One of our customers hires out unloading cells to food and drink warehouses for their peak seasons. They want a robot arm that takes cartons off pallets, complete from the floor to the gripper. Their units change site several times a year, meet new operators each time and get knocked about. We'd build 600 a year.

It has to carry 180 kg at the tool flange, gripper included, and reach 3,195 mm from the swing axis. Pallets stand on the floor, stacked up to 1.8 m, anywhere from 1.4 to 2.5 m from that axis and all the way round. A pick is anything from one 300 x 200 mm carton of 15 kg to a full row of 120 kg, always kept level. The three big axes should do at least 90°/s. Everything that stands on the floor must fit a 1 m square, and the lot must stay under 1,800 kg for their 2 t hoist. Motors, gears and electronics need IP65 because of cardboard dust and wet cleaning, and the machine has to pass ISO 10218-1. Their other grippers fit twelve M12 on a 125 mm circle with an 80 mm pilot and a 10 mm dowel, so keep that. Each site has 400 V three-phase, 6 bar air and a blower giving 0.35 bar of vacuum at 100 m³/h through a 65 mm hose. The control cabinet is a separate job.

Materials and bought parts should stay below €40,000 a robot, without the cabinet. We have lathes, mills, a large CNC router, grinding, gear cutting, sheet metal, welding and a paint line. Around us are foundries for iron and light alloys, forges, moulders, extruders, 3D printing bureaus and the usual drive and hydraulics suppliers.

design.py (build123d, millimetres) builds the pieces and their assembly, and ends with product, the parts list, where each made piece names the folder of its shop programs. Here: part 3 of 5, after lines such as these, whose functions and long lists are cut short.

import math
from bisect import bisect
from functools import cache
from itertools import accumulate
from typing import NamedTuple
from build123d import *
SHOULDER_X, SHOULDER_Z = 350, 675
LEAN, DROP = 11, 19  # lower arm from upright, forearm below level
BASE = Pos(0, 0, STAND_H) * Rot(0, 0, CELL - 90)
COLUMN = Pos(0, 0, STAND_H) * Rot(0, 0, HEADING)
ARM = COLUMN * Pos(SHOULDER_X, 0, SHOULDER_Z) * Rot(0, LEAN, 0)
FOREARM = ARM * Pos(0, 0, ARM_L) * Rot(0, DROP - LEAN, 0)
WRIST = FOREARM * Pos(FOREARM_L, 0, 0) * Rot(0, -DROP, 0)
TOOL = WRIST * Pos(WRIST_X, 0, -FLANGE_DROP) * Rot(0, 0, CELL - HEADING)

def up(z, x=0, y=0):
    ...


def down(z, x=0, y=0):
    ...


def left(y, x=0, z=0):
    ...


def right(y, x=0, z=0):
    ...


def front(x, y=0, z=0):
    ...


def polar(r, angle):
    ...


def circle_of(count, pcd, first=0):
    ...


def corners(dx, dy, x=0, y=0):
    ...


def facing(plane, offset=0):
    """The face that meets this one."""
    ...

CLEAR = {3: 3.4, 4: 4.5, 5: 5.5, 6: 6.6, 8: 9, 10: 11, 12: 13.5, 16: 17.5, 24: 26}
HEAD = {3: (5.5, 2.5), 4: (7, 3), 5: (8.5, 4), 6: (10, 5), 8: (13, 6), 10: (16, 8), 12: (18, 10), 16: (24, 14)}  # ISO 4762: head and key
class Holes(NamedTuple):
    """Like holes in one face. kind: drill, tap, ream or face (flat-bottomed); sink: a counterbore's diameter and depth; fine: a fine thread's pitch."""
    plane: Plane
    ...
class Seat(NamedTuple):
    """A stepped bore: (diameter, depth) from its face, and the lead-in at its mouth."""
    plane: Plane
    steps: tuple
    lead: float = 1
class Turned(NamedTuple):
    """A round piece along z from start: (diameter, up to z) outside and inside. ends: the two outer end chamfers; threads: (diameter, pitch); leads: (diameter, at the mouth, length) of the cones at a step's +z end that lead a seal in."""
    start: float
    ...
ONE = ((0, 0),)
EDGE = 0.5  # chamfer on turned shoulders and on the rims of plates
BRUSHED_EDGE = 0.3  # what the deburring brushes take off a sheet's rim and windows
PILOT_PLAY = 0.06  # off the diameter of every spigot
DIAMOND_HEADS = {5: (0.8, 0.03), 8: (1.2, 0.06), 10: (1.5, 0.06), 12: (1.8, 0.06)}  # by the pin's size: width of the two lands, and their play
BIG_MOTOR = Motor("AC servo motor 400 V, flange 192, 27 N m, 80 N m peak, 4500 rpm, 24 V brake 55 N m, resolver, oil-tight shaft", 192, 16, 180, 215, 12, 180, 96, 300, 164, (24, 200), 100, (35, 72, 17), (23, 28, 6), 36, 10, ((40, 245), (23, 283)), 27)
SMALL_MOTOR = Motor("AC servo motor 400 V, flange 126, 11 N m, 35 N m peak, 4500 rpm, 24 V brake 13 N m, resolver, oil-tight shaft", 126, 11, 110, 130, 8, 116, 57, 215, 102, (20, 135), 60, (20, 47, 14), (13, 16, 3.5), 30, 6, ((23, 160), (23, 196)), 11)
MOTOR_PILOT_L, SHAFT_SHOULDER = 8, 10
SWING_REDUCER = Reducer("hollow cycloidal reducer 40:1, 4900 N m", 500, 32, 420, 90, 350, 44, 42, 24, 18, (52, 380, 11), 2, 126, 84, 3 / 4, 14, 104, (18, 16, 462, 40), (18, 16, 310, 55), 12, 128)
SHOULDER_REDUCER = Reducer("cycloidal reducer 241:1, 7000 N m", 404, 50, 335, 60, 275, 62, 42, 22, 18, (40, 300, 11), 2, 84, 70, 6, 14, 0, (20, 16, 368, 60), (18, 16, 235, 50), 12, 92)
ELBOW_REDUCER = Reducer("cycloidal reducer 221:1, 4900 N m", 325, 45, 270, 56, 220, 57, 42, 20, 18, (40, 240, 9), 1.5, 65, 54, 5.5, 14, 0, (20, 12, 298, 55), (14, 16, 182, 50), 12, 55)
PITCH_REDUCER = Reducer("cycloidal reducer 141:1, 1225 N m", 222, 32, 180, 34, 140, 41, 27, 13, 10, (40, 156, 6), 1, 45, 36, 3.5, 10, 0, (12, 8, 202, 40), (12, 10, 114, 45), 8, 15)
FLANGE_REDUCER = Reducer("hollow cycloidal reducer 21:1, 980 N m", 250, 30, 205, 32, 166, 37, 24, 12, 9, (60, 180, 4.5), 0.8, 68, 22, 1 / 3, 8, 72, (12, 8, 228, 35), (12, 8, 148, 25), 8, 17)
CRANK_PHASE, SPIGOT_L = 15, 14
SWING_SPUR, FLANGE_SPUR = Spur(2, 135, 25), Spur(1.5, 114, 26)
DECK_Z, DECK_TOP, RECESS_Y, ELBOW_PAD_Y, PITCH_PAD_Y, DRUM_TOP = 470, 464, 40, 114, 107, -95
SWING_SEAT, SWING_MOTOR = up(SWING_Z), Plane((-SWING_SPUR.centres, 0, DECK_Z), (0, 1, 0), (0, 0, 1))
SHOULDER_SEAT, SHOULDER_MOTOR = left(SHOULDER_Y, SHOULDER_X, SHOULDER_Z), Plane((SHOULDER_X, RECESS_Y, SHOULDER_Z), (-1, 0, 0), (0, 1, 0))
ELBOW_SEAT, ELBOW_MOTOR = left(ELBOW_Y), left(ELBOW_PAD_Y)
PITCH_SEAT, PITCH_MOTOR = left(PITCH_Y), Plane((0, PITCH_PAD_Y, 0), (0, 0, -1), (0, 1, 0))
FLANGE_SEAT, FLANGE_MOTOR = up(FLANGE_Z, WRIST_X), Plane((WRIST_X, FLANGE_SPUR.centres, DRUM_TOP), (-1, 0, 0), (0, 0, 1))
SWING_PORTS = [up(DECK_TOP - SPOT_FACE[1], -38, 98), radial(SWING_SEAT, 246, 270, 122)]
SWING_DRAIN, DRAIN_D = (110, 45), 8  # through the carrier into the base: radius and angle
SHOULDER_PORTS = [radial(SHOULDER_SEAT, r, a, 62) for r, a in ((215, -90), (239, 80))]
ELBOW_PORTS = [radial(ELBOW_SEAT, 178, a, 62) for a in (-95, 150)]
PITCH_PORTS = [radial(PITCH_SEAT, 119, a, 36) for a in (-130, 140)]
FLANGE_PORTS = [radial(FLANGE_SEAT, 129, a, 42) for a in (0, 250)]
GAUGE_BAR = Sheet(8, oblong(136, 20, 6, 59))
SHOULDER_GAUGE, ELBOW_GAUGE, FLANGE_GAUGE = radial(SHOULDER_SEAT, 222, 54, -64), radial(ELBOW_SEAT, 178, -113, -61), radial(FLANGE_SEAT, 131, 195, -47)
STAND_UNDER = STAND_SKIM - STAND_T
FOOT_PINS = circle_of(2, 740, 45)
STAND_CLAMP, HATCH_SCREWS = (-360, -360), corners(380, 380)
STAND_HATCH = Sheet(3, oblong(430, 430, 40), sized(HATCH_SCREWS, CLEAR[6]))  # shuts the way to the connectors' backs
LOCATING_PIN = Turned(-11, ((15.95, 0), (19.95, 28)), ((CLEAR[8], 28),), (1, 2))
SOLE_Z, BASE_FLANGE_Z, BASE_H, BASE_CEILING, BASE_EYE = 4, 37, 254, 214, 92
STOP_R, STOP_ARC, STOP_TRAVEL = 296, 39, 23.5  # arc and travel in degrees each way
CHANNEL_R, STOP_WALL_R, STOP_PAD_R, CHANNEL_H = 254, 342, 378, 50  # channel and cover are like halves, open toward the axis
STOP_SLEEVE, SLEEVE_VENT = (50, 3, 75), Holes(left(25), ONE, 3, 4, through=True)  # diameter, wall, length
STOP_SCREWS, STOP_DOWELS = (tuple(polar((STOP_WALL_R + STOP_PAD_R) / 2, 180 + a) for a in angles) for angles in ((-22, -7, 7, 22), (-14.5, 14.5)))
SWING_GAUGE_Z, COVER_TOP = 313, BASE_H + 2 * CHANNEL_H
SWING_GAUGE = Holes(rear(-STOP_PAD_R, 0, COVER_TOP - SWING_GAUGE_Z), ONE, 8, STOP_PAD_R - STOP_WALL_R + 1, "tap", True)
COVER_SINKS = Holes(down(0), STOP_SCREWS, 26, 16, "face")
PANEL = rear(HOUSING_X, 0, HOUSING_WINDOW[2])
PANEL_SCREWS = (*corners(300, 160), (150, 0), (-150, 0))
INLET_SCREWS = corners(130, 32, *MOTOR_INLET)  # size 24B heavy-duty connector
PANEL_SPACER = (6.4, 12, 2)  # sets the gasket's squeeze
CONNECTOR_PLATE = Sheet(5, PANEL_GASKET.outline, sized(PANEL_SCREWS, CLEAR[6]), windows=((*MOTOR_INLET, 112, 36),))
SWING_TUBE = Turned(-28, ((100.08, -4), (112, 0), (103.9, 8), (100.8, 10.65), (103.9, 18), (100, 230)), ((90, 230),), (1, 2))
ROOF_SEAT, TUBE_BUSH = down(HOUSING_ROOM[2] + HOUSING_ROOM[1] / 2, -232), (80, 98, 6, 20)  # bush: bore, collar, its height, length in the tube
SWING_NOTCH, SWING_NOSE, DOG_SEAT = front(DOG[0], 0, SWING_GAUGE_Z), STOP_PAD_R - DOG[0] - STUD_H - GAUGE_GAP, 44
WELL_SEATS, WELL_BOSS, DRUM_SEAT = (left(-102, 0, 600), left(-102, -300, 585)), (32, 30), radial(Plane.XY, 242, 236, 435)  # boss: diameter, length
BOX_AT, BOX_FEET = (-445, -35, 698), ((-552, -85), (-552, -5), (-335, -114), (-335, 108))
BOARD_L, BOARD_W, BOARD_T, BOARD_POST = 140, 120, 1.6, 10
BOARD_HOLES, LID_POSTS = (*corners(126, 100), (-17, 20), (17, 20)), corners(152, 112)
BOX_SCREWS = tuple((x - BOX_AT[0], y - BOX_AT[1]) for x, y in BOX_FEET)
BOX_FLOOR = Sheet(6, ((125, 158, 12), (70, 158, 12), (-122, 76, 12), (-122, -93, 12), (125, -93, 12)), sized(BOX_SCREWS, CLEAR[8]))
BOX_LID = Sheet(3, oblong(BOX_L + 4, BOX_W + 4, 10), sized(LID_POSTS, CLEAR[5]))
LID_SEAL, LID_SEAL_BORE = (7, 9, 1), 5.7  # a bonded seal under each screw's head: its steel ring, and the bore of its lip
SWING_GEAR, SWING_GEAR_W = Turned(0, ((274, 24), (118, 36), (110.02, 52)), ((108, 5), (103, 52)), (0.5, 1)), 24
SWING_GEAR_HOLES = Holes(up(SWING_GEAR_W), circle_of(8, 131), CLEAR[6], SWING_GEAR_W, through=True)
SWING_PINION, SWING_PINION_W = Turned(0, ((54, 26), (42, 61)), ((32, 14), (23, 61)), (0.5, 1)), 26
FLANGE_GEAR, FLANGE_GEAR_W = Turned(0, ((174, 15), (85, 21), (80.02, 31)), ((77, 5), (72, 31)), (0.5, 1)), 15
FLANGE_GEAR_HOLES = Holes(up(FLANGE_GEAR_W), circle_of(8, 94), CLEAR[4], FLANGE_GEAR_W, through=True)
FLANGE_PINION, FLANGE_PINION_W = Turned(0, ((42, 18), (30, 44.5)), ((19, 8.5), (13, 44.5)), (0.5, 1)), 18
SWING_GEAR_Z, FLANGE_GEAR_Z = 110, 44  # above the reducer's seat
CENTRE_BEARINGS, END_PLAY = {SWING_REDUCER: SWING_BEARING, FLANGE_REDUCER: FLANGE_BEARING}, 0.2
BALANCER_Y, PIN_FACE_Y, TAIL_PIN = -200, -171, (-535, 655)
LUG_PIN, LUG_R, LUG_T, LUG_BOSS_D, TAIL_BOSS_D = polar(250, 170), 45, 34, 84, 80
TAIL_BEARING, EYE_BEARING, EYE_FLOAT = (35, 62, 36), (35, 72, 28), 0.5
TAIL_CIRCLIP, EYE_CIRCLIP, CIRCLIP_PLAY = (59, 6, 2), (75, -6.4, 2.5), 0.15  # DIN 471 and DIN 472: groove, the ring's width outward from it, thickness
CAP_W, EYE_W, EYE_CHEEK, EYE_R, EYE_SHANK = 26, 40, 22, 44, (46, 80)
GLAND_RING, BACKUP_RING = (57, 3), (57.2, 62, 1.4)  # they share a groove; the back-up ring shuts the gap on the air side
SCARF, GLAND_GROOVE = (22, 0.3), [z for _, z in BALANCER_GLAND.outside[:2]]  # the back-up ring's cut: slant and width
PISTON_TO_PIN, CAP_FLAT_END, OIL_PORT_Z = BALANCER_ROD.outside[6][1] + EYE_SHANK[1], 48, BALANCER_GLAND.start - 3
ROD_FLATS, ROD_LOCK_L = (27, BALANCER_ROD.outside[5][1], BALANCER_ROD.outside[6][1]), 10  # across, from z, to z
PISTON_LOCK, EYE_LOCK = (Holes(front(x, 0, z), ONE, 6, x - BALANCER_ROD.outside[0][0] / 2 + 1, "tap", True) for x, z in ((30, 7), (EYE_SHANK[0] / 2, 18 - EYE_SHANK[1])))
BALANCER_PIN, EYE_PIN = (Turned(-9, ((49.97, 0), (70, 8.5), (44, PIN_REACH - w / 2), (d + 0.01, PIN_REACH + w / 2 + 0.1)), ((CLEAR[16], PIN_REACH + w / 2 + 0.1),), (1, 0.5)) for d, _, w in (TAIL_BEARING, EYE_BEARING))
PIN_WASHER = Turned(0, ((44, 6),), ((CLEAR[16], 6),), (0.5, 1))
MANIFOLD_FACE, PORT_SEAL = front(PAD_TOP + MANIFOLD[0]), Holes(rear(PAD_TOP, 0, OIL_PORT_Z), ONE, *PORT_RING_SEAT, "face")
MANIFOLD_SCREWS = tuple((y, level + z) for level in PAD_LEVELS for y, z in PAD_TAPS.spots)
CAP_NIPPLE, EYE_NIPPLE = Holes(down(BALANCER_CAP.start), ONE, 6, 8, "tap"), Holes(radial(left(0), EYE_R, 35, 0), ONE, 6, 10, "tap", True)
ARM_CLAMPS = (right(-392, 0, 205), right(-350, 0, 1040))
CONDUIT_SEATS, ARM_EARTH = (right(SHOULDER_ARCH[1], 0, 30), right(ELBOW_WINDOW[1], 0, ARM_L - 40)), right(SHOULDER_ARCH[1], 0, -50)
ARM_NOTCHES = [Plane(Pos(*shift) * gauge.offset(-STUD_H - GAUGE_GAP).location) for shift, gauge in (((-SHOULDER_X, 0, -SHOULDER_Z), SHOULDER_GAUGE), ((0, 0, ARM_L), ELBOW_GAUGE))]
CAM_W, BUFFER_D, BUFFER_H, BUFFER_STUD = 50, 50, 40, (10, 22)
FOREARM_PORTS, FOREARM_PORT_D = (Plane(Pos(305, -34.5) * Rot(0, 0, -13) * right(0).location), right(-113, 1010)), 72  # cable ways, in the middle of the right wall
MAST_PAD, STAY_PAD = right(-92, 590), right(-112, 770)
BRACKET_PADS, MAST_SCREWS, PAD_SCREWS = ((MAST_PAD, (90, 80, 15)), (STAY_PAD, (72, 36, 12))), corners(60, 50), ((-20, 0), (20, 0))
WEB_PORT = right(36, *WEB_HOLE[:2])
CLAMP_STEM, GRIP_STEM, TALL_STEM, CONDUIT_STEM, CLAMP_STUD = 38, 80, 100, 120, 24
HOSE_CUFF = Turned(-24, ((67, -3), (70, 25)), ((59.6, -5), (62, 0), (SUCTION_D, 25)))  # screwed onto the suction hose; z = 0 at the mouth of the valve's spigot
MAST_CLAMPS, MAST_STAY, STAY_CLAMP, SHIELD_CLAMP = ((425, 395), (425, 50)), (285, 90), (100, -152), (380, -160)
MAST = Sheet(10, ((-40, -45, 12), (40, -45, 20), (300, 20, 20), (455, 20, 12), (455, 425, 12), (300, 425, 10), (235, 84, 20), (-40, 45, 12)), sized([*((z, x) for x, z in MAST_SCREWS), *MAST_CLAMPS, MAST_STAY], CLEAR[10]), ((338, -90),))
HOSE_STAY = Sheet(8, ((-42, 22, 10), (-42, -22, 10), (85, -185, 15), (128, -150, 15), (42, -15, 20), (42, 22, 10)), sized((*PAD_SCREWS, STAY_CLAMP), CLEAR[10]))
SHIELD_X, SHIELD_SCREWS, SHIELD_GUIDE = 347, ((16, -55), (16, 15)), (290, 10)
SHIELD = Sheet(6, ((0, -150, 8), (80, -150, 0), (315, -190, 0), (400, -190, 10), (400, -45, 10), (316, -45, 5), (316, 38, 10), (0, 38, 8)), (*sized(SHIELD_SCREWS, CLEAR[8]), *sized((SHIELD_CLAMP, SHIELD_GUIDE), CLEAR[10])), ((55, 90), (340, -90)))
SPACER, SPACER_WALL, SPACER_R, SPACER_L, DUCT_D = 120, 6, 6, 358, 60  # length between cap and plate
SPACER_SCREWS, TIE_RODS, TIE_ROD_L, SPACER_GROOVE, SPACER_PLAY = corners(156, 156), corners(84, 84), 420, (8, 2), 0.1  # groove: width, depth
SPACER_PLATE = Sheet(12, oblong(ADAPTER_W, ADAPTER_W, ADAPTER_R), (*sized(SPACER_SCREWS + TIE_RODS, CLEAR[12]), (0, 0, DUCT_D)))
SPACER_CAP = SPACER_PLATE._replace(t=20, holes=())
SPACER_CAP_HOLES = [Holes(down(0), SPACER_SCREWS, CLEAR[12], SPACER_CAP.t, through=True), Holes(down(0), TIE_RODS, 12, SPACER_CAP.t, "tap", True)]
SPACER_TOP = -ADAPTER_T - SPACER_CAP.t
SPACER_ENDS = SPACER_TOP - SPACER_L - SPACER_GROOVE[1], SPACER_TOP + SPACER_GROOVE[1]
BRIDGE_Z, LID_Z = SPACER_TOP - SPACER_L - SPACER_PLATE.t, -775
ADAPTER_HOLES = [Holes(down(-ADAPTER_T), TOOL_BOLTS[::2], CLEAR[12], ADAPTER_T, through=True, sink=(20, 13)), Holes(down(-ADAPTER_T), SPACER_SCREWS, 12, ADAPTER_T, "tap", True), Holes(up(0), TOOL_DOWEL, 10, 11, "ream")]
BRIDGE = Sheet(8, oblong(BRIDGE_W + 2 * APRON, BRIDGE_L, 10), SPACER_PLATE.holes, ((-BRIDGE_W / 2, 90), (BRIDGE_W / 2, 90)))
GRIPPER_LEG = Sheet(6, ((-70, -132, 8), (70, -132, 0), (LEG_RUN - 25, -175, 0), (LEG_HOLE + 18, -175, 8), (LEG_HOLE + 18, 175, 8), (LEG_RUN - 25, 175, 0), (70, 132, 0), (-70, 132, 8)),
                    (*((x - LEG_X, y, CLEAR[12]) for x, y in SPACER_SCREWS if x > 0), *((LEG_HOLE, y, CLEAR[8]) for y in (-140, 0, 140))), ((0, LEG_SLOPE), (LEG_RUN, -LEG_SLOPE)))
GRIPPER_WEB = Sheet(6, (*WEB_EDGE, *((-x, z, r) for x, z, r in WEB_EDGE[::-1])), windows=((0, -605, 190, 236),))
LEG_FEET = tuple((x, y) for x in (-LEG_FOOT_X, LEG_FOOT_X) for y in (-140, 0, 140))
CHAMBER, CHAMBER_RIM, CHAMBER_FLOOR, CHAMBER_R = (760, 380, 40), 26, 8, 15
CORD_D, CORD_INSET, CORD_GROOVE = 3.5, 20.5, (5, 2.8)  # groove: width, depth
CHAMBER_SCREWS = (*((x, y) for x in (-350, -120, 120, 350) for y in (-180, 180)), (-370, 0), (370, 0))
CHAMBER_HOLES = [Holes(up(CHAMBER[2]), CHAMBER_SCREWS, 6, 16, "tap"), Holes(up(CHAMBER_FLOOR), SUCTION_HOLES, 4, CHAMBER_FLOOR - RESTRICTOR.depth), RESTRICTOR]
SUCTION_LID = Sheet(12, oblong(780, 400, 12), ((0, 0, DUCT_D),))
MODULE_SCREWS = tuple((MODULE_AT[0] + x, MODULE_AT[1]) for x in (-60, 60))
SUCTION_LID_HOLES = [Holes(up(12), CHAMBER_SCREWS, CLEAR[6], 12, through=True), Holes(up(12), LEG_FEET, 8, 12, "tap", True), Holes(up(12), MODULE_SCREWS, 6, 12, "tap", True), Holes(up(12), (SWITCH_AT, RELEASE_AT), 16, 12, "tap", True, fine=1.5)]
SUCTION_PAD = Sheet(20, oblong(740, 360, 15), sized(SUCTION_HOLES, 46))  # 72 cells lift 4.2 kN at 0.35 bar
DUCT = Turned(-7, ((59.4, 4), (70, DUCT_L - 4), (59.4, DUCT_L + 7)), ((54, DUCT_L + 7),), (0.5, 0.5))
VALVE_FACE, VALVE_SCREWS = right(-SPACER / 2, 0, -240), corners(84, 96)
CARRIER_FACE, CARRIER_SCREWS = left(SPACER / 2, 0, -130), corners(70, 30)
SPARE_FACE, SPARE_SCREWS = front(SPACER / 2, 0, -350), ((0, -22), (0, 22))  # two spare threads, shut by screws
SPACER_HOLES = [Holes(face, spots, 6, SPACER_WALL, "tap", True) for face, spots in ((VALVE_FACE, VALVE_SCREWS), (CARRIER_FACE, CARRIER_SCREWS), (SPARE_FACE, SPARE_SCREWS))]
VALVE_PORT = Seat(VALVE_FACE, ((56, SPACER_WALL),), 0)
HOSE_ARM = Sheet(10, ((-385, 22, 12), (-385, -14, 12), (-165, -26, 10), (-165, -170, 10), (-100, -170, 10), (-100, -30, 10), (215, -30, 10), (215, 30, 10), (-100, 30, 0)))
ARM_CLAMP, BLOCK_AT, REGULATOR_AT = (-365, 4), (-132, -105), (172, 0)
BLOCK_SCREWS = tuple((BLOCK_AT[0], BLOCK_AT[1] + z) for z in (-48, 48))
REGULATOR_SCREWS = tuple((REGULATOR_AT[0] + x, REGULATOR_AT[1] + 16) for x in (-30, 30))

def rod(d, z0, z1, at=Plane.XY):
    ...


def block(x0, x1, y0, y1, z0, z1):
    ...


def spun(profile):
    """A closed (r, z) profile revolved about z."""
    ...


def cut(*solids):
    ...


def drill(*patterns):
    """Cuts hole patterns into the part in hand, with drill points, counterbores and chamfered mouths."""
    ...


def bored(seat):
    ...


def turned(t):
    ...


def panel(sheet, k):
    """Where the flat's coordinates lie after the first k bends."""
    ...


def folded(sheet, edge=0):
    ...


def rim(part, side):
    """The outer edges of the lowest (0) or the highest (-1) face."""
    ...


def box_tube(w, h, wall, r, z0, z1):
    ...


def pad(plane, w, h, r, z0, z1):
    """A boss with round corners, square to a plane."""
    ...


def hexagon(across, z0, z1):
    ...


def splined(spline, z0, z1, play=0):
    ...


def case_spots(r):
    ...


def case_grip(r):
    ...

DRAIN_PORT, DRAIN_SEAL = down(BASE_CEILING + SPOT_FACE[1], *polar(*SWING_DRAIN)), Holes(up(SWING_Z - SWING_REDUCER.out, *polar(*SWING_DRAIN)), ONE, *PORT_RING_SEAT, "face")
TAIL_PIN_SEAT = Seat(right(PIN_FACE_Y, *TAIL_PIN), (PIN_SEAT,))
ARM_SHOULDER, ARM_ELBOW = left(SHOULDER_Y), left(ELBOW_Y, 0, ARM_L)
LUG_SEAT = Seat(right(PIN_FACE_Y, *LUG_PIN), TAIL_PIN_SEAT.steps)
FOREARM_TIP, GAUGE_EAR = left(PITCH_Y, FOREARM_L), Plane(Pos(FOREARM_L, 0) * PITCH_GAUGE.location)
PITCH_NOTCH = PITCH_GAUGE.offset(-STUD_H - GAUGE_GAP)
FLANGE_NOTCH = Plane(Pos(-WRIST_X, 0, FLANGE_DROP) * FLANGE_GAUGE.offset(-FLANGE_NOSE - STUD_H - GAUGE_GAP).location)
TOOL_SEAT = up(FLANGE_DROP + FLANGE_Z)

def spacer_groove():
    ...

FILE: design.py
def make_spacer_cap():
    with BuildPart() as cap:
        add(folded(SPACER_CAP))
        extrude(spacer_groove(), SPACER_GROOVE[1], dir=(0, 0, 1), mode=Mode.SUBTRACT)
        drill(*SPACER_CAP_HOLES)
    return cap.part


def make_spacer_plate():
    with BuildPart() as plate:
        add(folded(SPACER_PLATE))
        extrude(Pos(0, 0, SPACER_PLATE.t) * spacer_groove(), SPACER_GROOVE[1], dir=(0, 0, -1), mode=Mode.SUBTRACT)
    return plate.part


def make_spacer_tube():  # also the air way from the valve to the duct
    with BuildPart() as tube:
        add(box_tube(SPACER, SPACER, SPACER_WALL, SPACER_R, *SPACER_ENDS))
        cut(bored(VALVE_PORT))
        drill(*SPACER_HOLES)
    return tube.part


def make_gripper_bridge():
    return folded(BRIDGE, BRUSHED_EDGE)


@cache
def make_gripper_leg():
    return folded(GRIPPER_LEG, BRUSHED_EDGE)


@cache
def make_gripper_web():
    return folded(GRIPPER_WEB, BRUSHED_EDGE)

def make_suction_duct():
    return turned(DUCT)


def make_suction_lid():
    with BuildPart() as lid:
        add(folded(SUCTION_LID))
        chamfer(rim(lid, 0) + rim(lid, -1), EDGE)
        drill(*SUCTION_LID_HOLES)
    return lid.part


def cord_outline(grow=0):
    with BuildSketch() as outline:
        RectangleRounded(*(size + 2 * (grow - CORD_INSET) for size in CHAMBER[:2]), CORD_INSET + grow)
    return outline.sketch.face()


def make_chamber_seal():  # lies on the groove's inner wall, where the vacuum pushes it
    path = cord_outline((CORD_D - CORD_GROOVE[0]) / 2).outer_wire()
    return Solid.sweep(Face(Wire.make_circle(CORD_D / 2, Plane(path @ 0, z_dir=path % 0))), path)


def make_suction_chamber():
    with BuildPart() as chamber:
        with BuildSketch():
            RectangleRounded(*CHAMBER[:2], CHAMBER_R)
        extrude(amount=CHAMBER[2])
        chamfer(rim(chamber, 0) + rim(chamber, -1), EDGE)
        with BuildSketch(up(CHAMBER_FLOOR)):
            RectangleRounded(CHAMBER[0] - 2 * CHAMBER_RIM, CHAMBER[1] - 2 * CHAMBER_RIM, CHAMBER_R)
        extrude(amount=CHAMBER[2], mode=Mode.SUBTRACT)
        groove = cord_outline(CORD_GROOVE[0] / 2) - cord_outline(-CORD_GROOVE[0] / 2)
        extrude(Pos(0, 0, CHAMBER[2]) * groove, CORD_GROOVE[1], dir=(0, 0, -1), mode=Mode.SUBTRACT)
        drill(*CHAMBER_HOLES)
    return chamber.part


def make_suction_pad():
    return folded(SUCTION_PAD)


# ---------------------------------------------------------------- bought: servo motor, flange face on z = 0, shaft toward -z
def motor_levels(m):
    """Where the rear bearing and the room for brake and resolver begin, and that room's length."""
    room = m.stack[1] + m.bearing[2] + 6
    return m.stack[1] + 3, room, m.length - 8 - room


def motor_socket(m, k):
    """The face of the power (0) or signal (1) socket."""
    size, z = m.sockets[k]
    return right(round(0.14 * m.across), m.across / 2 + size / 2 + 6, z)


def plug_length(size):
    return round(1.2 * size + 35)


@cache
def make_motor_case(m):
    (d, od, w), (rear_bearing, room, room_l) = m.bearing, motor_levels(m)
    with BuildPart() as case:
        add(pad(Plane.XY, m.flange, m.flange, m.flange / 7, 0, m.flange_t))
        add(turned(Turned(-MOTOR_PILOT_L, ((m.pilot - PILOT_PLAY, -5.6), (m.pilot - 3.2, -2.9), (m.pilot - PILOT_PLAY, 2)))))
        for less, height in ((0, room + 4), (m.across / 14, m.length)):
            with BuildSketch() as octagon:
                Rectangle(m.across - less, m.across - less)
                Rectangle(2 * m.corner - less, 2 * m.corner - less, rotation=45, mode=Mode.INTERSECT)
                fillet(octagon.vertices(), 12)
            extrude(amount=height)
        chamfer(case.edges().group_by(Axis.Z)[-1], 5)
        add(rod(m.across / 4, m.length - 1, m.length + 4))
        add([Pos(*spot, m.length - 1) * make_cap_screw(m.screw // 2, 4) for spot in circle_of(4, 0.78 * m.across, 45)])  # the rear cover's screws
        for k, (size, _) in enumerate(m.sockets):
            socket = motor_socket(m, k)
            add([socket.location * Pos(-8, 0, 0) * pad(Plane.XY, size + 18, size + 4, 5, -size, 0), rod(size, 0, 16, socket)])
        cut(bored(Seat(down(-MOTOR_PILOT_L), tuple((size, z + MOTOR_PILOT_L) for size, z in ((d + 0.4, 2), (od, 2 + w), (od - 10, m.stack[0]), (m.bore, m.stack[1]), (od - 10, rear_bearing), (od, rear_bearing + w), (od - 10, room), (0.8 * m.bore, room + room_l))), 0)))
        drill(Holes(up(m.flange_t), circle_of(4, m.pcd, 45), CLEAR[m.screw], m.flange_t, through=True))
    return case.part


@cache
def make_motor_stator(m):
    (z0, z1), gap, back = m.stack, m.rotor / 2 + 1, m.bore / 2
    return spun([(gap + 3, z0 + 3), (back - 7, z0 + 3), (back - 7, z0 + 20), (back, z0 + 20), (back, z1 - 20), (back - 7, z1 - 20), (back - 7, z1 - 3), (gap + 3, z1 - 3), (gap + 3, z1 - 20), (gap, z1 - 20), (gap, z0 + 20), (gap + 3, z0 + 20)])


@cache
def make_motor_rotor(m):
    _, room, room_l = motor_levels(m)
    with BuildPart() as rotor:
        add(rod(m.bearing[0] - 0.06, -SHAFT_SHOULDER, room + room_l - 2))
        add(rod(m.bearing[0] + 6, m.bearing[2] + 2.1, m.stack[1] + 2.9))
        add(rod(m.rotor, m.stack[0] + 20, m.stack[1] - 20))  # magnets
        add(rod(0.65 * m.bore, room + 0.4 * room_l, room + 0.5 * room_l))  # brake disc
        add(splined(m.spline, -m.shaft_l, -SHAFT_SHOULDER, 0.08))
        drill(Holes(down(-m.shaft_l), ONE, m.end_screw, 2 * m.end_screw + 2, "tap"))
    return rotor.part


@cache
def make_motor_brake(m):
    _, room, room_l = motor_levels(m)
    with BuildPart() as brake:
        add(rod(0.76 * m.bore, room, room + 0.58 * room_l))
        cut(rod(m.bearing[0] + 4, room, room + room_l), rod(0.68 * m.bore, room + 0.4 * room_l - 0.2, room + 0.5 * room_l + 0.2))
    return brake.part


@cache
def make_motor_resolver(m):
    _, room, room_l = motor_levels(m)
    return make_ring(m.bearing[0] + 1, m.bearing[0] + 26, 0.32 * room_l, room + 0.68 * room_l)


@cache
def make_ball_bearing(d, od, w):
    """Rings and ball track in one."""
    mid, ball = (d + od) / 4, min(0.3 * (od - d), 0.7 * w)
    with BuildPart() as bearing:
        with BuildSketch(Plane.XZ):
            with Locations((mid, w / 2)):
                Rectangle((od - d) / 2, w)
                Rectangle(0.6 * ball, w, mode=Mode.SUBTRACT)
                RegularPolygon(ball / 2, 8)
        revolve(axis=Axis.Z)
    return bearing.part


@cache
def make_plug(size):
    r, length = size / 2 + 2.5, plug_length(size)
    return spun([(size / 2, 0), (r, 0), (r, 18), (r - 1.5, 19), (r - 1.5, length - 18), (r - 0.5, length - 17), (r - 0.5, length - 6), (r - 5, length), (0, length), (0, 14), (size / 2, 14)])


# ---------------------------------------------------------------- bought: cycloidal reducer, the case's seat on z = 0, output toward -z
def crank_spots(r, first=0):
    return circle_of(3, 2 * r.cranks, CRANK_PHASE + first)


def make_reducer_case(r):
    (count, circle, pin), (z0, z1) = r.pins, r.band
    with BuildPart() as case:
        add(turned(Turned(-r.flange, ((r.od, 0), (r.spigot - PILOT_PLAY, 5), (r.spigot - 4.8, 9), (r.spigot - PILOT_PLAY, SPIGOT_L), (r.spigot - 11, r.height)), ((circle + 8, z0), (circle, z1), (circle + 8, r.height)))))
        with BuildSketch(up(z0)):
            with PolarLocations(circle / 2, count):
                Circle(pin / 2)
        extrude(amount=z1 - z0)
        d = r.case_bolts[1]
        drill(Holes(down(-r.flange), case_spots(r), CLEAR[d], r.flange, through=True, sink=(HEAD[d][0] + 2, r.flange - case_grip(r))))
    return case.part


def carrier_taps(r):
    count, d, pcd, _ = r.out_bolts
    return Holes(down(-r.out), circle_of(count, pcd)[1:], d, d + 12 - 4 * (d < 12), "tap")


def make_reducer_carrier(r):
    z0, z1 = r.band
    with BuildPart() as carrier:
        add(turned(Turned(-r.out, ((r.carrier - PILOT_PLAY, z0 - r.bearing - 0.05), (r.carrier - 8.1, z0)))))
        add(turned(Turned(z1, ((r.carrier - 8.1, z1 + r.bearing + 0.05), (r.carrier, r.height)))))
        with BuildSketch(up(z0)):  # posts through the discs
            with Locations(*crank_spots(r, 60)):
                Circle(r.cam / 2 - r.throw - 0.5)
        extrude(amount=z1 - z0)
        cut(*(rod(r.cam / 2 + 0.1, z0 - 4, r.height, up(0, *spot)) for spot in crank_spots(r)))
        cut(rod(r.hollow, -r.out, r.height) if r.hollow else rod(12.2, z1, r.height))
        if r.hollow:
            _, od, w = CENTRE_BEARINGS[r]
            cut(bored(Seat(up(r.height), ((od, w), (od - 6, w + 1)), 0)))
        if r is SWING_REDUCER:  # a gutter under the discs leads to the drain
            cut(Rot(0, 0, SWING_DRAIN[1]) * block(0, r.carrier / 2, -DRAIN_D, DRAIN_D, z0 - 6, z0), rod(DRAIN_D, -r.out, z0, up(0, *polar(*SWING_DRAIN))))
        drill(carrier_taps(r), Holes(down(-r.out), ((r.out_bolts[2] / 2, 0),), r.dowel, r.dowel + 1, "ream"))
    return carrier.part


@cache
def make_reducer_disc(r):
    """One lobe fewer than the case has pins; the disc's centre stands the cranks' throw off the axis."""
    count, circle, pin = r.pins

    def flank(turn):
        t = 360 * turn / (count - 1)
        centre = Vector(polar(circle / 2, t)) - Vector(polar(r.throw, count * t))
        normal = (Vector(polar(circle / 2, t)) - Vector(polar(r.throw * count, count * t))).normalized()
        return centre - normal * (pin / 2 + 0.15)

    with BuildPart() as disc:
        with BuildSketch():
            add(Face(Wire([Edge.make_spline([flank(k + j / 12) for j in range(13)]) for k in range(count - 1)])))
            with PolarLocations(r.cranks, 6, CRANK_PHASE):
                Circle(r.cam / 2 + 0.05, mode=Mode.SUBTRACT)
            Circle(r.hollow / 2 + 4 if r.hollow else r.cranks / 3, mode=Mode.SUBTRACT)
        extrude(amount=r.disc)
    return disc.part


@cache
def make_reducer_crank(r):
    z0, z1 = r.band
    with BuildPart() as crank:
        add(rod(r.cam / 2, z0 - 3.9, r.height + 2))
        add([rod(r.cam, z0 + 0.5, z0 + 0.5 + r.disc, up(0, r.throw)), rod(r.cam, z1 - 0.5 - r.disc, z1 - 0.5, up(0, -r.throw))])
        add(rod(2 * (r.cranks - r.sun) - 0.4, r.height + 2, r.height + 2 + r.gear_w))
    return crank.part


def make_main_bearing(r):
    return make_ball_bearing(r.carrier - 8, r.pins[1] + 8, r.bearing)


def make_output_seal(r):
    return make_shaft_seal(r.carrier, r.pins[1] + 8, min(r.flange + r.band[0] - r.bearing - 2, 12))


def make_input_gear(r, m, reach):
    """Sits on the motor's spline; reach: from the reducer's seat to the motor's face."""
    top = r.height + 2 + r.gear_w
    with BuildPart() as gear:
        add(turned(Turned(r.height - 10, ((12, r.height + 0.5), (2 * r.sun - 0.4, top + 2), (m.spline[1] + 16, reach - SHAFT_SHOULDER)))))
        cut(splined(m.spline, reach - m.shaft_l - 1, reach))
    return gear.part


def make_input_sleeve(r, gear, holes, top):
    """The hollow reducer's centre gear, which carries the large spur gear."""
    d, _, w = CENTRE_BEARINGS[r]
    with BuildPart() as sleeve:
        add(turned(Turned(r.height - w, ((d - PILOT_PLAY, r.height + 0.05), (d + 6, r.height + 1), (2 * r.sun - 0.4, top), (gear.inside[0][0] - PILOT_PLAY, top + 4)), ((gear.inside[1][0], top + 4),), (0.5, 0.5))))
        drill(sleeve_taps(r, holes, top))
    return sleeve.part


def sleeve_taps(r, holes, top):
    return Holes(up(top), holes.spots, int(holes.d), top - r.height - 1, "tap", True)


# ---------------------------------------------------------------- bought: standard parts
@cache
def make_cap_screw(d, length):
    head, key = HEAD[d]
    with BuildPart() as screw:
        add(spun([(0, -length), (d / 2 - 0.4, -length), (d / 2, 0.4 - length), (d / 2, 0), (head / 2, 0), (head / 2, 0.9 * d), (head / 2 - 0.1 * d, d), (0, d)]))
        cut(hexagon(key, 0.45 * d, d))
    return screw.part


@cache
def make_set_screw(d, length):
    with BuildPart() as screw:
        add(turned(Turned(-length, ((d, 0),), ends=(0.6, 0.3))))
        cut(hexagon(d / 2, -0.6 * d, 0))
    return screw.part


@cache
def make_hex_bolt(d, length, key, head):
    with BuildPart() as bolt:
        add([rod(d, -length, 0), hexagon(key, 0, head)])
    return bolt.part


@cache
def make_nut(d, key, height):
    with BuildPart() as nut:
        add(hexagon(key, 0, height))
        Hole(d / 2)
    return nut.part


@cache
def make_lock_nut(d, key, height, collar):
    with BuildPart() as nut:
        add([hexagon(key, 0, height), Solid.make_cone(0.47 * key, 0.4 * key, collar, up(height))])
        Hole(d / 2)
    return nut.part


@cache
def make_grommet(hole):
    """A flange outside the wall, a barb inside."""
    r = hole / 2
    return spun([(21, -14), (r - 1, -14), (r + 2, -10), (r + 0.3, -10), (r + 0.3, 10), (r + 4, 10), (r + 3, 13), (21, 13), (19, 6), (19, -7)])


@cache
def make_ring(d, od, t, z=0):
    return spun([(d / 2, z), (od / 2, z), (od / 2, z + t), (d / 2, z + t)])


def make_backup_ring():
    """The scarf cut lets it open over the gland's nose."""
    d, od, t = BACKUP_RING
    with BuildPart() as ring:
        add(make_ring(d, od, t))
        with Locations((d / 2, 0, t / 2)):
            Box(d / 4, d / 4, SCARF[1], rotation=(SCARF[0], 0, 0), mode=Mode.SUBTRACT)
    return ring.part


@cache
def make_dowel(d, length):
    return turned(Turned(0, ((d, length),), ends=(d / 10, d / 10)))


@cache
def make_diamond_pin(d, length):
    """The lower half is the round shank; the head bears on two lands, toward +y and -y."""
    land, play = DIAMOND_HEADS[d]
    side = (land / 2, -d / 2), (0.35 * d, 0), (land / 2, d / 2)
    with BuildPart() as pin:
        add(make_dowel(d, length))
        with BuildSketch(up(length / 2)):
            Circle(d)
            with BuildSketch(mode=Mode.SUBTRACT):
                Polygon(*side, *((-x, -y) for x, y in side), align=None)
                Circle((d - play) / 2, mode=Mode.INTERSECT)
        extrude(amount=length / 2, mode=Mode.SUBTRACT)
    return pin.part


@cache
def make_o_ring(d, cord):
    return Solid.make_torus((d + cord) / 2, cord / 2)


@cache
def make_shaft_seal(d, od, w):
    """The air side lies on z = 0; the lip is drawn free, a little into the shaft."""
    shell = [(0.93, 0), (1, 0.1), (1, 0.9), (0.93, 1), (0.72, 1), (0.72, 0.28)]
    lip = [(0.3, 0.28), (0.36, 0.8), (0.23, 0.95), (-0.04, 0.72), (0.205, 0.28), (0.22, 0)]
    return spun([*((d / 2 + a * (od - d) / 2, b * w) for a, b in shell), *((d / 2 + a * w, b * w) for a, b in lip)])


def make_u_cup(d, od, h):
    """The heel lies on z = 0; the lips are drawn free, a little into rod and bore."""
    return spun([(d / 2 + 0.2, 0), (od / 2 - 0.2, 0), (od / 2 + 0.35, h), (od / 2 - 1.2, h), ((d + od) / 4, 0.45 * h), (d / 2 + 1.2, h), (d / 2 - 0.35, h)])


def make_bearing_ring(size, outer):
    d, od, w = size
    mid, ball = (d + od) / 4, (od - d) / 4
    with BuildPart() as ring:
        with BuildSketch(Plane.XZ):
            with Locations((mid + (0.65 if outer else -0.65) * ball, w / 2)):
                Rectangle(0.7 * ball, w)
            with Locations((mid, w / 2)):
                RegularPolygon(ball / 2 + 0.08 * outer, 8, mode=Mode.SUBTRACT if outer else Mode.ADD)
        revolve(axis=Axis.Z)
    return ring.part


def make_tail_bearing(outer):
    (d, od, w), play = TAIL_BEARING, 0.05 * outer
    with BuildPart() as rolling:
        Cylinder(d / 2 + 5 + play, w)
        with Locations((0, 0, -w / 4), (0, 0, w / 4)):
            Cylinder(od / 2 - 3.5 + play, w / 3 + 2 * play)
    with BuildPart() as ring:
        Cylinder(od / 2, w - outer)
        add(rolling.part, mode=Mode.SUBTRACT if outer else Mode.INTERSECT)
        Hole(d / 2)
        cut(*(face.location * make_ring(TAIL_CIRCLIP[0], od, TAIL_CIRCLIP[2] + CIRCLIP_PLAY) for face in (up(CAP_W / 2), down(-CAP_W / 2))))
    return ring.part


def make_eye_bearing(outer):
    (d, od, w), play = EYE_BEARING, 0.05 * outer
    with BuildPart() as rolling:
        Sphere(od / 2 - 3.5 + play)
        Cylinder(od / 2, w - 7 + 2 * play, mode=Mode.INTERSECT)
        Cylinder(d / 2 + 4.5 + play, w)
    with BuildPart() as ring:
        Cylinder(od / 2, w)
        add(rolling.part, mode=Mode.SUBTRACT if outer else Mode.INTERSECT)
        Hole(d / 2)
    return ring.part


@cache
def make_circlip(groove, width, t):
    """Sprung into its groove; it thins toward its gap, where two lugs have the holes for the pliers."""
    lugs = [polar(groove / 2 + 0.7 * width, side * 13 - 90) for side in (-1, 1)]
    circles = sorted(((groove / 2, 0), (groove / 2 + 0.8 * width, 0.2 * width)), reverse=True)
    with BuildPart() as circlip:
        with BuildSketch():
            for (r, y), mode in zip(circles, (Mode.ADD, Mode.SUBTRACT)):
                with Locations((0, y)):
                    Circle(r, mode=mode)
            Polygon((0, 0), *((2 * x, 2 * y) for x, y in lugs), align=None, mode=Mode.SUBTRACT)
            with Locations(*lugs):
                Circle(0.6 * abs(width))
                Circle(1.5, mode=Mode.SUBTRACT)
        extrude(amount=t)
    return circlip.part


@cache
def make_grease_nipple():
    with BuildPart() as nipple:
        add([spun([(0, -5.5), (2.4, -5.5), (3, -4.9), (3, 3), (2.45, 4.4), (2.45, 5.8), (3.25, 6.8), (3.25, 7.9), (1.6, 10.5), (0, 10.5)]), Rot(0, 0, 30) * hexagon(7, 0, 3)])
        cut(rod(2, 10, 11), rod(2.5, -5.5, 3))
        with Locations((0, 0, 9.6)):
            Sphere(0.9)  # the ball that closes it
    return nipple.part


@cache
def make_lid_seal_lip():
    """Drawn free: it stands a little out of its steel ring on both sides."""
    r, web, t = LID_SEAL_BORE / 2, LID_SEAL[0] / 2, LID_SEAL[2]
    side = [(r, 0.3 * t), (r + 0.25 * (web - r), -0.15), (r + 0.5 * (web - r), -0.15), (web, 0)]
    return spun([*side, *((x, t - z) for x, z in side[::-1])])


@cache
def make_tie_rod():
    return turned(Turned(-TIE_ROD_L, ((12, 0),)))


@cache
def make_screw_plug(size):
    d, pitch, length, collar, key = size
    with BuildPart() as plug:
        add(turned(Turned(-length, ((d, 0), (collar, 4)), ends=(0.7 * pitch, 0.5))))
        cut(hexagon(key, -3, 4))
    return plug.part


@cache
def make_zero_cartridge(reach):
    with BuildPart() as cartridge:
        add([turned(Turned(-reach, ((8, 0), (14, 22)))), hexagon(17, 0, 7)])
    return cartridge.part


@cache
def make_buffer():
    return turned(Turned(-BUFFER_STUD[1], ((BUFFER_STUD[0], 0), (BUFFER_D, BUFFER_H)), ends=(0.5, 3)))


@cache
def make_standoff(d, length, key):
    with BuildPart() as standoff:
        add([rod(d, -6, 0), hexagon(key, 0, length)])
        cut(rod(d, length - 2.5 * d, length))
    return standoff.part


@cache
def make_gland():
    with BuildPart() as gland:
        add([turned(Turned(-8, ((16, 0), (18, 24)), ends=(0.5, 3))), hexagon(20, 0, 5), hexagon(20, 10, 18)])
        Hole(4.1)
    return gland.part


def make_motor_inlet():
    with BuildPart() as inlet:
        add([pad(Plane.XY, 140, 43, 4, 0, 5), pad(Plane.XY, 120, 43, 4, 0, 29), pad(Plane.XY, 108, 34, 3, -24, 0)])
        cut(pad(Plane.XY, 112, 35, 3, 12, 29))
        add([rod(3.6, 12, 24, up(0, 17 * (i - 2.5), y)) for i in range(6) for y in (-10, 0, 10)])
        drill(Holes(up(5), corners(130, 32), CLEAR[4], 5, through=True))
    return inlet.part


@cache
def make_panel_socket(d, bore):
    with BuildPart() as socket:
        add([turned(Turned(-14, ((20, 0), (d, 26)))), hexagon(27, 0, 5)])
        cut(rod(bore, 10, 26))
    return socket.part


@cache
def make_accumulator():
    with BuildPart() as accumulator:
        with BuildSketch(Plane.XZ) as shell:
            with Locations((0, 16)):
                Rectangle(66, 133, align=(Align.MIN, Align.MIN))
            fillet(shell.vertices().group_by(Axis.X)[-1], 60)
            with BuildSketch(mode=Mode.SUBTRACT) as rooms:  # oil below the diaphragm, nitrogen above
                with Locations((0, 23)):
                    Rectangle(59, 119, align=(Align.MIN, Align.MIN))
                fillet(rooms.vertices().group_by(Axis.X)[-1], 53)
            with Locations((0, 81)):
                Rectangle(61, 2, align=(Align.MIN, Align.MIN))
        revolve(axis=Axis.Z)
        add([rod(18, -12, 0), hexagon(30, 0, 20), hexagon(19, 146, 161)])
        cut(rod(9, -12, 30), rod(2, 139, 161))
    return accumulator.part


def make_filling_coupling():
    with BuildPart() as coupling:
        add([turned(Turned(-12, ((16, 0), (17, 34)))), hexagon(22, 0, 8)])
    return coupling.part


def make_breather():
    with BuildPart() as breather:
        add([rod(10, -7, 0), hexagon(12, 0, 5), rod(10, 5, 8)])
    return breather.part


def make_pressure_gauge():
    with BuildPart() as gauge:
        add([rod(12, -12, 0), hexagon(14, 0, 22), right(14, 0, 50).location * turned(Turned(0, ((63, 28),), ends=(2, 1)))])
        cut(rod(56, 26, 28, right(14, 0, 50)))
    return gauge.part


@cache
def make_hose_clamp(d, stem=CLAMP_STEM, play=1.5):
    """A hinged ring that swivels on a stem with an M10 stud; the hose runs along x. Without play, its rubber lining is screwed down on the cables."""
    with BuildPart() as clamp:
        add([rod(10, -CLAMP_STUD, 0), hexagon(24, 0, stem - 4)])
        with BuildSketch(front(0, 0, stem + d / 2)):
            Circle(d / 2 + 10)
            RectangleRounded(d + 40, 18, 4)
            Circle(d / 2 + play, mode=Mode.SUBTRACT)
        extrude(amount=16, both=True)
    return clamp.part


@cache
def make_tube_bush():
    """The collar lies on z = 0; the mouth is rounded."""
    bore, collar, height, length = TUBE_BUSH
    with BuildPart() as bush:
        add([rod(collar, 0, height), rod(SWING_TUBE.inside[0][0] + 0.2, -length, 0)])
        Hole(bore / 2)
        fillet(bush.edges().group_by(Axis.Z)[-1].sort_by(SortBy.RADIUS)[0], height - 1)
        chamfer(bush.edges().group_by(Axis.Z)[0], 1.5)
    return bush.part


def make_hose_cuff():
    return turned(HOSE_CUFF)


def make_hose_clip():  # squeezes the cuff onto the valve's spigot, behind its bead
    d = HOSE_CUFF.outside[0][0] - 0.6
    with BuildPart() as clip:
        add([make_ring(d, d + 1.6, 12, -6), block(-9, 9, d / 2, d / 2 + 11, -7, 7), front(9, d / 2 + 6).location * hexagon(7, 0, 8)])
    return clip.part


VALVE_INLET = Plane((0, 84, 78), (1, 0, 0), (0, 1, 0))


def make_suction_valve():
    with BuildPart() as valve:
        add([pad(Plane.XY, 112, 120, 10, 0, 120), VALVE_INLET.location * turned(Turned(-26, ((60, -5), (62, 0)), ends=(1, 2))), pad(front(56, 0, 70), 60, 50, 6, 0, 34)])
        cut(rod(54, 0, 105), rod(52, -90, 0, VALVE_INLET))
        drill(Holes(up(120), VALVE_SCREWS, CLEAR[6], 120, through=True, sink=(12, 110)))
    return valve.part


def make_valve_block():
    with BuildPart() as valves:
        add([pad(Plane.XY, 56, 116, 5, 0, 12), *(pad(up(0, 0, y), 52, 22, 3, 0, 70) for y in (-25, 0, 25))])
        drill(Holes(up(12), ((0, -48), (0, 48)), CLEAR[6], 12, through=True))
    return valves.part


def make_filter_regulator():
    with BuildPart() as unit:
        add([pad(Plane.XY, 84, 70, 8, 0, 70), rod(46, 70, 88), left(0, 0, 38).location * turned(Turned(-190, ((14, -170), (56, -30), (40, 75)), ends=(2, 5)))])
        drill(Holes(up(70), ((-30, 16), (30, 16)), CLEAR[6], 70, through=True, sink=(12, 58)))
    return unit.part


def make_io_module():
    with BuildPart() as module:
        add([pad(Plane.XY, 140, 40, 8, 0, 38), *(rod(15, 38, 56, up(0, x)) for x in (-36, -12, 12, 36))])
        drill(Holes(up(38), ((-60, 0), (60, 0)), CLEAR[6], 38, through=True, sink=(12, 28)))
    return module.part


def make_vacuum_switch():
    with BuildPart() as switch:
        add([rod(16, -10, 0), hexagon(24, 0, 10), pad(Plane.XY, 34, 34, 6, 10, 70), rod(15, 70, 90)])
    return switch.part


def make_release_valve():
    with BuildPart() as valve:
        add([turned(Turned(-10, ((16, 0), (36, 200), (28, 335)), ends=(1, 4))), hexagon(41, 0, 16), pad(Plane.XY, 50, 50, 6, 90, 170)])
    return valve.part


# ---------------------------------------------------------------- where things sit
def balancer_span(lean):
    """From the pin in the column's tail to the pin on the lower arm."""
    lug = (Pos(SHOULDER_X, 0, SHOULDER_Z) * Rot(0, lean, 0) * Pos(LUG_PIN[0], 0, LUG_PIN[1])).position
    return lug - Vector(TAIL_PIN[0], 0, TAIL_PIN[1])


SPAN = balancer_span(LEAN)
CYLINDER = COLUMN * Plane((TAIL_PIN[0], BALANCER_Y, TAIL_PIN[1]), (-SPAN.Z, 0, SPAN.X), SPAN).location
PISTON, EYE = CYLINDER * Pos(0, 0, SPAN.length - PISTON_TO_PIN), CYLINDER * Pos(0, 0, SPAN.length)
PINS = (COLUMN * TAIL_PIN_SEAT.plane.location, ARM * LUG_SEAT.plane.location)
PLATE = BASE * PANEL.offset(PANEL_SPACER[2]).location
PLATE_FACE = PLATE * Pos(0, 0, CONNECTOR_PLATE.t)
SLIDER = BASE * Pos(0, 0, BASE_H + CHANNEL_H)
WEDGES = [SLIDER * face(side * STOP_SLEEVE[2] / 2, -STOP_R).location for face, side in ((left, 1), (right, -1))]
PIN_ENDS = [at * Pos(0, 0, pin.outside[-1][1]) for at, pin in zip(PINS, (BALANCER_PIN, EYE_PIN))]
TAIL_CIRCLIPS, NIPPLES = [CYLINDER * face.location for face in (left(CAP_W / 2), right(-CAP_W / 2))], (CYLINDER * CAP_NIPPLE.plane.location, EYE * EYE_NIPPLE.plane.location)
STOP_COVER_AT = BASE * down(COVER_TOP).location
ROD_LOCKS = [at * lock.plane.offset(ROD_LOCK_L - lock.depth + 1).location for at, lock in ((PISTON, PISTON_LOCK), (EYE, EYE_LOCK))]
BOX = COLUMN * Pos(*BOX_AT) * Pos(0, 0, BOX_FLOOR.t)
LID_POST = 90
MAST_AT = FOREARM * Plane(MAST_PAD.origin, (0, 0, 1), MAST_PAD.z_dir).location
SHIELD_AT = WRIST * Pos(SHIELD_X, 0, DRUM_TOP)
HOSE_ARM_AT = TOOL * facing(CARRIER_FACE, HOSE_ARM.t).location
HOSE_ARM_FACE = HOSE_ARM_AT * Pos(0, 0, HOSE_ARM.t)
LID = TOOL * Pos(0, 0, LID_Z)
CHAMBER_AT = LID * Pos(0, 0, -SUCTION_LID.t - CHAMBER[2])
SUCTION_CLAMPS = [BASE * Pos(*STAND_CLAMP) * Rot(0, 0, 125), *(ARM * face.location * Rot(0, 0, 90) for face in ARM_CLAMPS), *(MAST_AT * panel(MAST, 1) * Pos(*spot, MAST.t) * Rot(0, 0, turn) for spot, turn in zip(MAST_CLAMPS, (-75, -90)))]
HOSE_GUIDE = SHIELD_AT * panel(SHIELD, 1) * down(0, *SHIELD_GUIDE).location * Rot(0, 0, 197)
SPIGOT = TOOL * VALVE_FACE.location * VALVE_INLET.location
DRESS_CLAMPS = [FOREARM * STAY_PAD.offset(HOSE_STAY.t).location * Pos(*STAY_CLAMP) * Rot(0, 0, 50), HOSE_ARM_FACE * Pos(*ARM_CLAMP) * Rot(0, 0, 215)]
TALL_CLAMP = SHIELD_AT * panel(SHIELD, 2) * Pos(*SHIELD_CLAMP, SHIELD.t)
HARNESS_CLAMP = MAST_AT * Pos(*MAST_STAY, MAST.t) * Rot(0, 0, -90)
GRIPS = BASE * ROOF_SEAT.location, COLUMN * WELL_SEATS[0].location * Rot(0, 0, -90)
WELL_CLAMP = COLUMN * WELL_SEATS[1].location * Rot(0, 0, 90)
CONDUIT_CLAMPS = [*(ARM * face.location * Rot(0, 0, 90) for face in CONDUIT_SEATS), COLUMN * DRUM_SEAT.location * Rot(0, 0, -85)]
HOLDER_NUTS = [at * down(-sheet.t).location for at, sheet in ((SUCTION_CLAMPS[3], MAST), (SUCTION_CLAMPS[4], MAST), (HARNESS_CLAMP, MAST), (DRESS_CLAMPS[0], HOSE_STAY), (TALL_CLAMP, SHIELD), (DRESS_CLAMPS[1], HOSE_ARM), (HOSE_GUIDE, SHIELD))]
GROMMETS = [*(FOREARM * port.location for port in FOREARM_PORTS), WRIST * WEB_PORT.location]
FRAMES = {"base": BASE, "column": COLUMN, "lower arm": ARM, "forearm": FOREARM, "wrist": WRIST, "tool": TOOL}


class Drive:
    """One axis: the motor and the reducer's case sit on the link `housing`, the carrier on the link `output`."""

    def __init__(self, name, reducer, motor, housing, seat, face, output, output_seat_, spur=None, gear_z=0):
        self.name, self.reducer, self.motor, self.housing, self.output, self.spur = name, reducer, motor, housing, output, spur
        self.case, self.face, self.carrier = FRAMES[housing] * seat.location, FRAMES[housing] * face.location, FRAMES[output] * output_seat_.location
        self.reach = (face.origin - seat.origin).dot(seat.z_dir)
        ahead = (self.carrier.inverse() * self.case * Pos(1, 0, 0)).position
        crank_angle = reducer.pins[0] * math.degrees(math.atan2(ahead.Y, ahead.X))
        z0, z1 = reducer.band
        self.cranks = [self.carrier * Pos(*spot) * Rot(0, 0, crank_angle) for spot in crank_spots(reducer)]
        self.discs = [self.carrier * Pos(*polar(reducer.throw, crank_angle + turn), z) * Rot(0, 0, turn) for turn, z in ((0, z0 + 0.5), (180, z1 - 0.5 - reducer.disc))]
        self.bearings = [self.case * Pos(0, 0, z) for z in (z0 - reducer.bearing, z1)]
        self.seal, self.o_ring = self.case * Pos(0, 0, 1 - reducer.flange), self.case * Pos(0, 0, 7)
        self.motor_bearings = [self.face * Pos(0, 0, z) for z in (2, motor_levels(motor)[0])]
        self.motor_o_ring = self.face * Pos(0, 0, -4.25)
        self.plugs = [self.face * motor_socket(motor, k).offset(2).location for k in (0, 1)]
        self.rotor = self.case * Pos(0, 0, self.reach)
        if spur:
            self.gear = self.case * Pos(0, 0, gear_z)
            self.rotor = FRAMES[housing] * Plane(face.origin, seat.offset(self.reach).origin - face.origin, face.z_dir).location
        self.dowel = self.carrier * Pos(reducer.out_bolts[2] / 2, 0, -reducer.out - reducer.dowel)


SWING = Drive("Swing", SWING_REDUCER, BIG_MOTOR, "column", SWING_SEAT, SWING_MOTOR, "base", SWING_SEAT, SWING_SPUR, SWING_GEAR_Z)
SHOULDER = Drive("Shoulder", SHOULDER_REDUCER, BIG_MOTOR, "column", SHOULDER_SEAT, SHOULDER_MOTOR, "lower arm", ARM_SHOULDER)
ELBOW = Drive("Elbow", ELBOW_REDUCER, BIG_MOTOR, "forearm", ELBOW_SEAT, ELBOW_MOTOR, "lower arm", ARM_ELBOW)
PITCH = Drive("Pitch", PITCH_REDUCER, SMALL_MOTOR, "wrist", PITCH_SEAT, PITCH_MOTOR, "forearm", FOREARM_TIP)
FLANGE = Drive("Flange", FLANGE_REDUCER, SMALL_MOTOR, "wrist", FLANGE_SEAT, FLANGE_MOTOR, "tool", TOOL_SEAT, FLANGE_SPUR, FLANGE_GEAR_Z)
DRIVES = (SWING, SHOULDER, ELBOW, PITCH, FLANGE)
SWING_PINION_AT = SWING.rotor * Pos(0, 0, -SHAFT_SHOULDER - SWING_PINION.outside[-1][1])
FLANGE_PINION_AT = FLANGE.rotor * Pos(0, 0, -SHAFT_SHOULDER - FLANGE_PINION.outside[-1][1])
SWING_WASHER, FLANGE_WASHER = SWING_PINION_AT * Pos(0, 0, SWING_PINION.inside[0][1] - 4), FLANGE_PINION_AT * Pos(0, 0, FLANGE_PINION.inside[0][1] - 3)
SWING_TUBE_AT, WRIST_TUBE_AT = SWING.carrier * Pos(0, 0, -SWING_REDUCER.out), FLANGE.carrier * Pos(0, 0, -FLANGE_REDUCER.out)

TUBE_BUSHES = [SWING_TUBE_AT * face.location for face in (down(SWING_TUBE.start), up(SWING_TUBE.outside[-1][1]))]
PORTS = [[frame * port.location for port in ports] for frame, ports in ((COLUMN, SWING_PORTS), (COLUMN, SHOULDER_PORTS), (FOREARM, ELBOW_PORTS), (BASE, [DRAIN_PORT]), (WRIST, PITCH_PORTS), (WRIST, FLANGE_PORTS))]
GAUGE_BARS = (COLUMN * SHOULDER_GAUGE.location, FOREARM * ELBOW_GAUGE.location, WRIST * FLANGE_GAUGE.location)
CARTRIDGES = [STOP_COVER_AT * SWING_GAUGE.plane.location, *(at * Pos(0, 0, GAUGE_BAR.t) for at in (*GAUGE_BARS[:2], FOREARM * GAUGE_EAR.location, GAUGE_BARS[2]))]
NOTCHES = [frame * face.location for frame, face in zip((COLUMN, ARM, ARM, WRIST, TOOL), (SWING_NOTCH, *ARM_NOTCHES, PITCH_NOTCH, FLANGE_NOTCH))]


class Screws(NamedTuple):
    """ISO 4762 cap screws whose heads bear on one face. They are class 10.9 and set in threadlocker, which also seals tapped through holes; neither is listed"""
    body: str
    face: Location
    spots: tuple
    d: int
    length: int


SCREWS = {
    "Hatch screw": Screws("base", BASE * down(STAND_UNDER - STAND_HATCH.t).location, HATCH_SCREWS, 6, 12),
    "Locating pin screw": Screws("base", BASE * Pos(0, 0, LOCATING_PIN.outside[-1][1]), FOOT_PINS, 8, 55),
    "Stop screw": Screws("base", BASE * Pos(0, 0, COVER_TOP - COVER_SINKS.depth), STOP_SCREWS, 16, 110),
    "Connector plate screw": Screws("base", PLATE_FACE, PANEL_SCREWS, 6, 16),
    "Inlet screw": Screws("base", PLATE_FACE * Pos(0, 0, 5), INLET_SCREWS, 4, 10),
    "Swing gear screw": Screws("swing gear", SWING.gear * Pos(0, 0, SWING_GEAR_W), SWING_GEAR_HOLES.spots, 6, 35),
    "Swing pinion screw": Screws("swing rotor", SWING_WASHER * Rot(180, 0, 0), ONE, 10, 40),
    "Flange gear screw": Screws("flange gear", FLANGE.gear * Pos(0, 0, FLANGE_GEAR_W), FLANGE_GEAR_HOLES.spots, 4, 25),
    "Flange pinion screw": Screws("flange rotor", FLANGE_WASHER * Rot(180, 0, 0), ONE, 6, 30),
    "Box screw": Screws("column", BOX, BOX_SCREWS, 8, 20),
    "Board screw": Screws("column", BOX * Pos(0, 0, BOARD_POST + BOARD_T), BOARD_HOLES, 3, 6),
    "Box lid screw": Screws("column", BOX * Pos(0, 0, LID_POST + BOX_LID.t + LID_SEAL[2]), LID_POSTS, 5, 12),
    "Tail pin screw": Screws("column", PIN_ENDS[0] * Pos(0, 0, PIN_WASHER.outside[0][1]), ONE, 16, 90),
    "Lug pin screw": Screws("lower arm", PIN_ENDS[1] * Pos(0, 0, PIN_WASHER.outside[0][1]), ONE, 16, 85),
    "Manifold screw": Screws("cylinder", CYLINDER * MANIFOLD_FACE.location, MANIFOLD_SCREWS, 6, 45),
    "Mast screw": Screws("forearm", FOREARM * MAST_PAD.offset(MAST.t).location, MAST_SCREWS, 10, 30),
    "Stay screw": Screws("forearm", FOREARM * STAY_PAD.offset(HOSE_STAY.t).location, PAD_SCREWS, 10, 30),
    "Shield screw": Screws("wrist", SHIELD_AT * Pos(0, 0, SHIELD.t), SHIELD_SCREWS, 8, 20),
    "Adapter screw": Screws("tool", TOOL * ADAPTER_HOLES[0].plane.offset(-ADAPTER_HOLES[0].sink[1]).location, ADAPTER_HOLES[0].spots, 12, 30),
    "Spacer screw": Screws("tool", TOOL * down(SPACER_TOP).location, SPACER_SCREWS, 12, 40),
    "Bridge screw": Screws("tool", TOOL * Pos(0, 0, BRIDGE_Z + SPACER_PLATE.t), SPACER_SCREWS, 12, 45),
    "Leg screw": Screws("tool", LID * Pos(0, 0, GRIPPER_LEG.t), LEG_FEET, 8, 16),
    "Chamber screw": Screws("tool", LID, CHAMBER_SCREWS, 6, 25),
    "Valve screw": Screws("tool", TOOL * VALVE_FACE.offset(10).location, VALVE_SCREWS, 6, 16),
    "Blanking screw": Screws("tool", TOOL * SPARE_FACE.location, SPARE_SCREWS, 6, 10),
    "Hose arm screw": Screws("tool", TOOL * CARRIER_FACE.offset(HOSE_ARM.t).location, CARRIER_SCREWS, 6, 18),
    "Air unit screw": Screws("tool", HOSE_ARM_FACE * Pos(0, 0, 12), BLOCK_SCREWS + REGULATOR_SCREWS, 6, 20),
    "Module screw": Screws("tool", LID * Pos(0, 0, 10), MODULE_SCREWS, 6, 20),
}
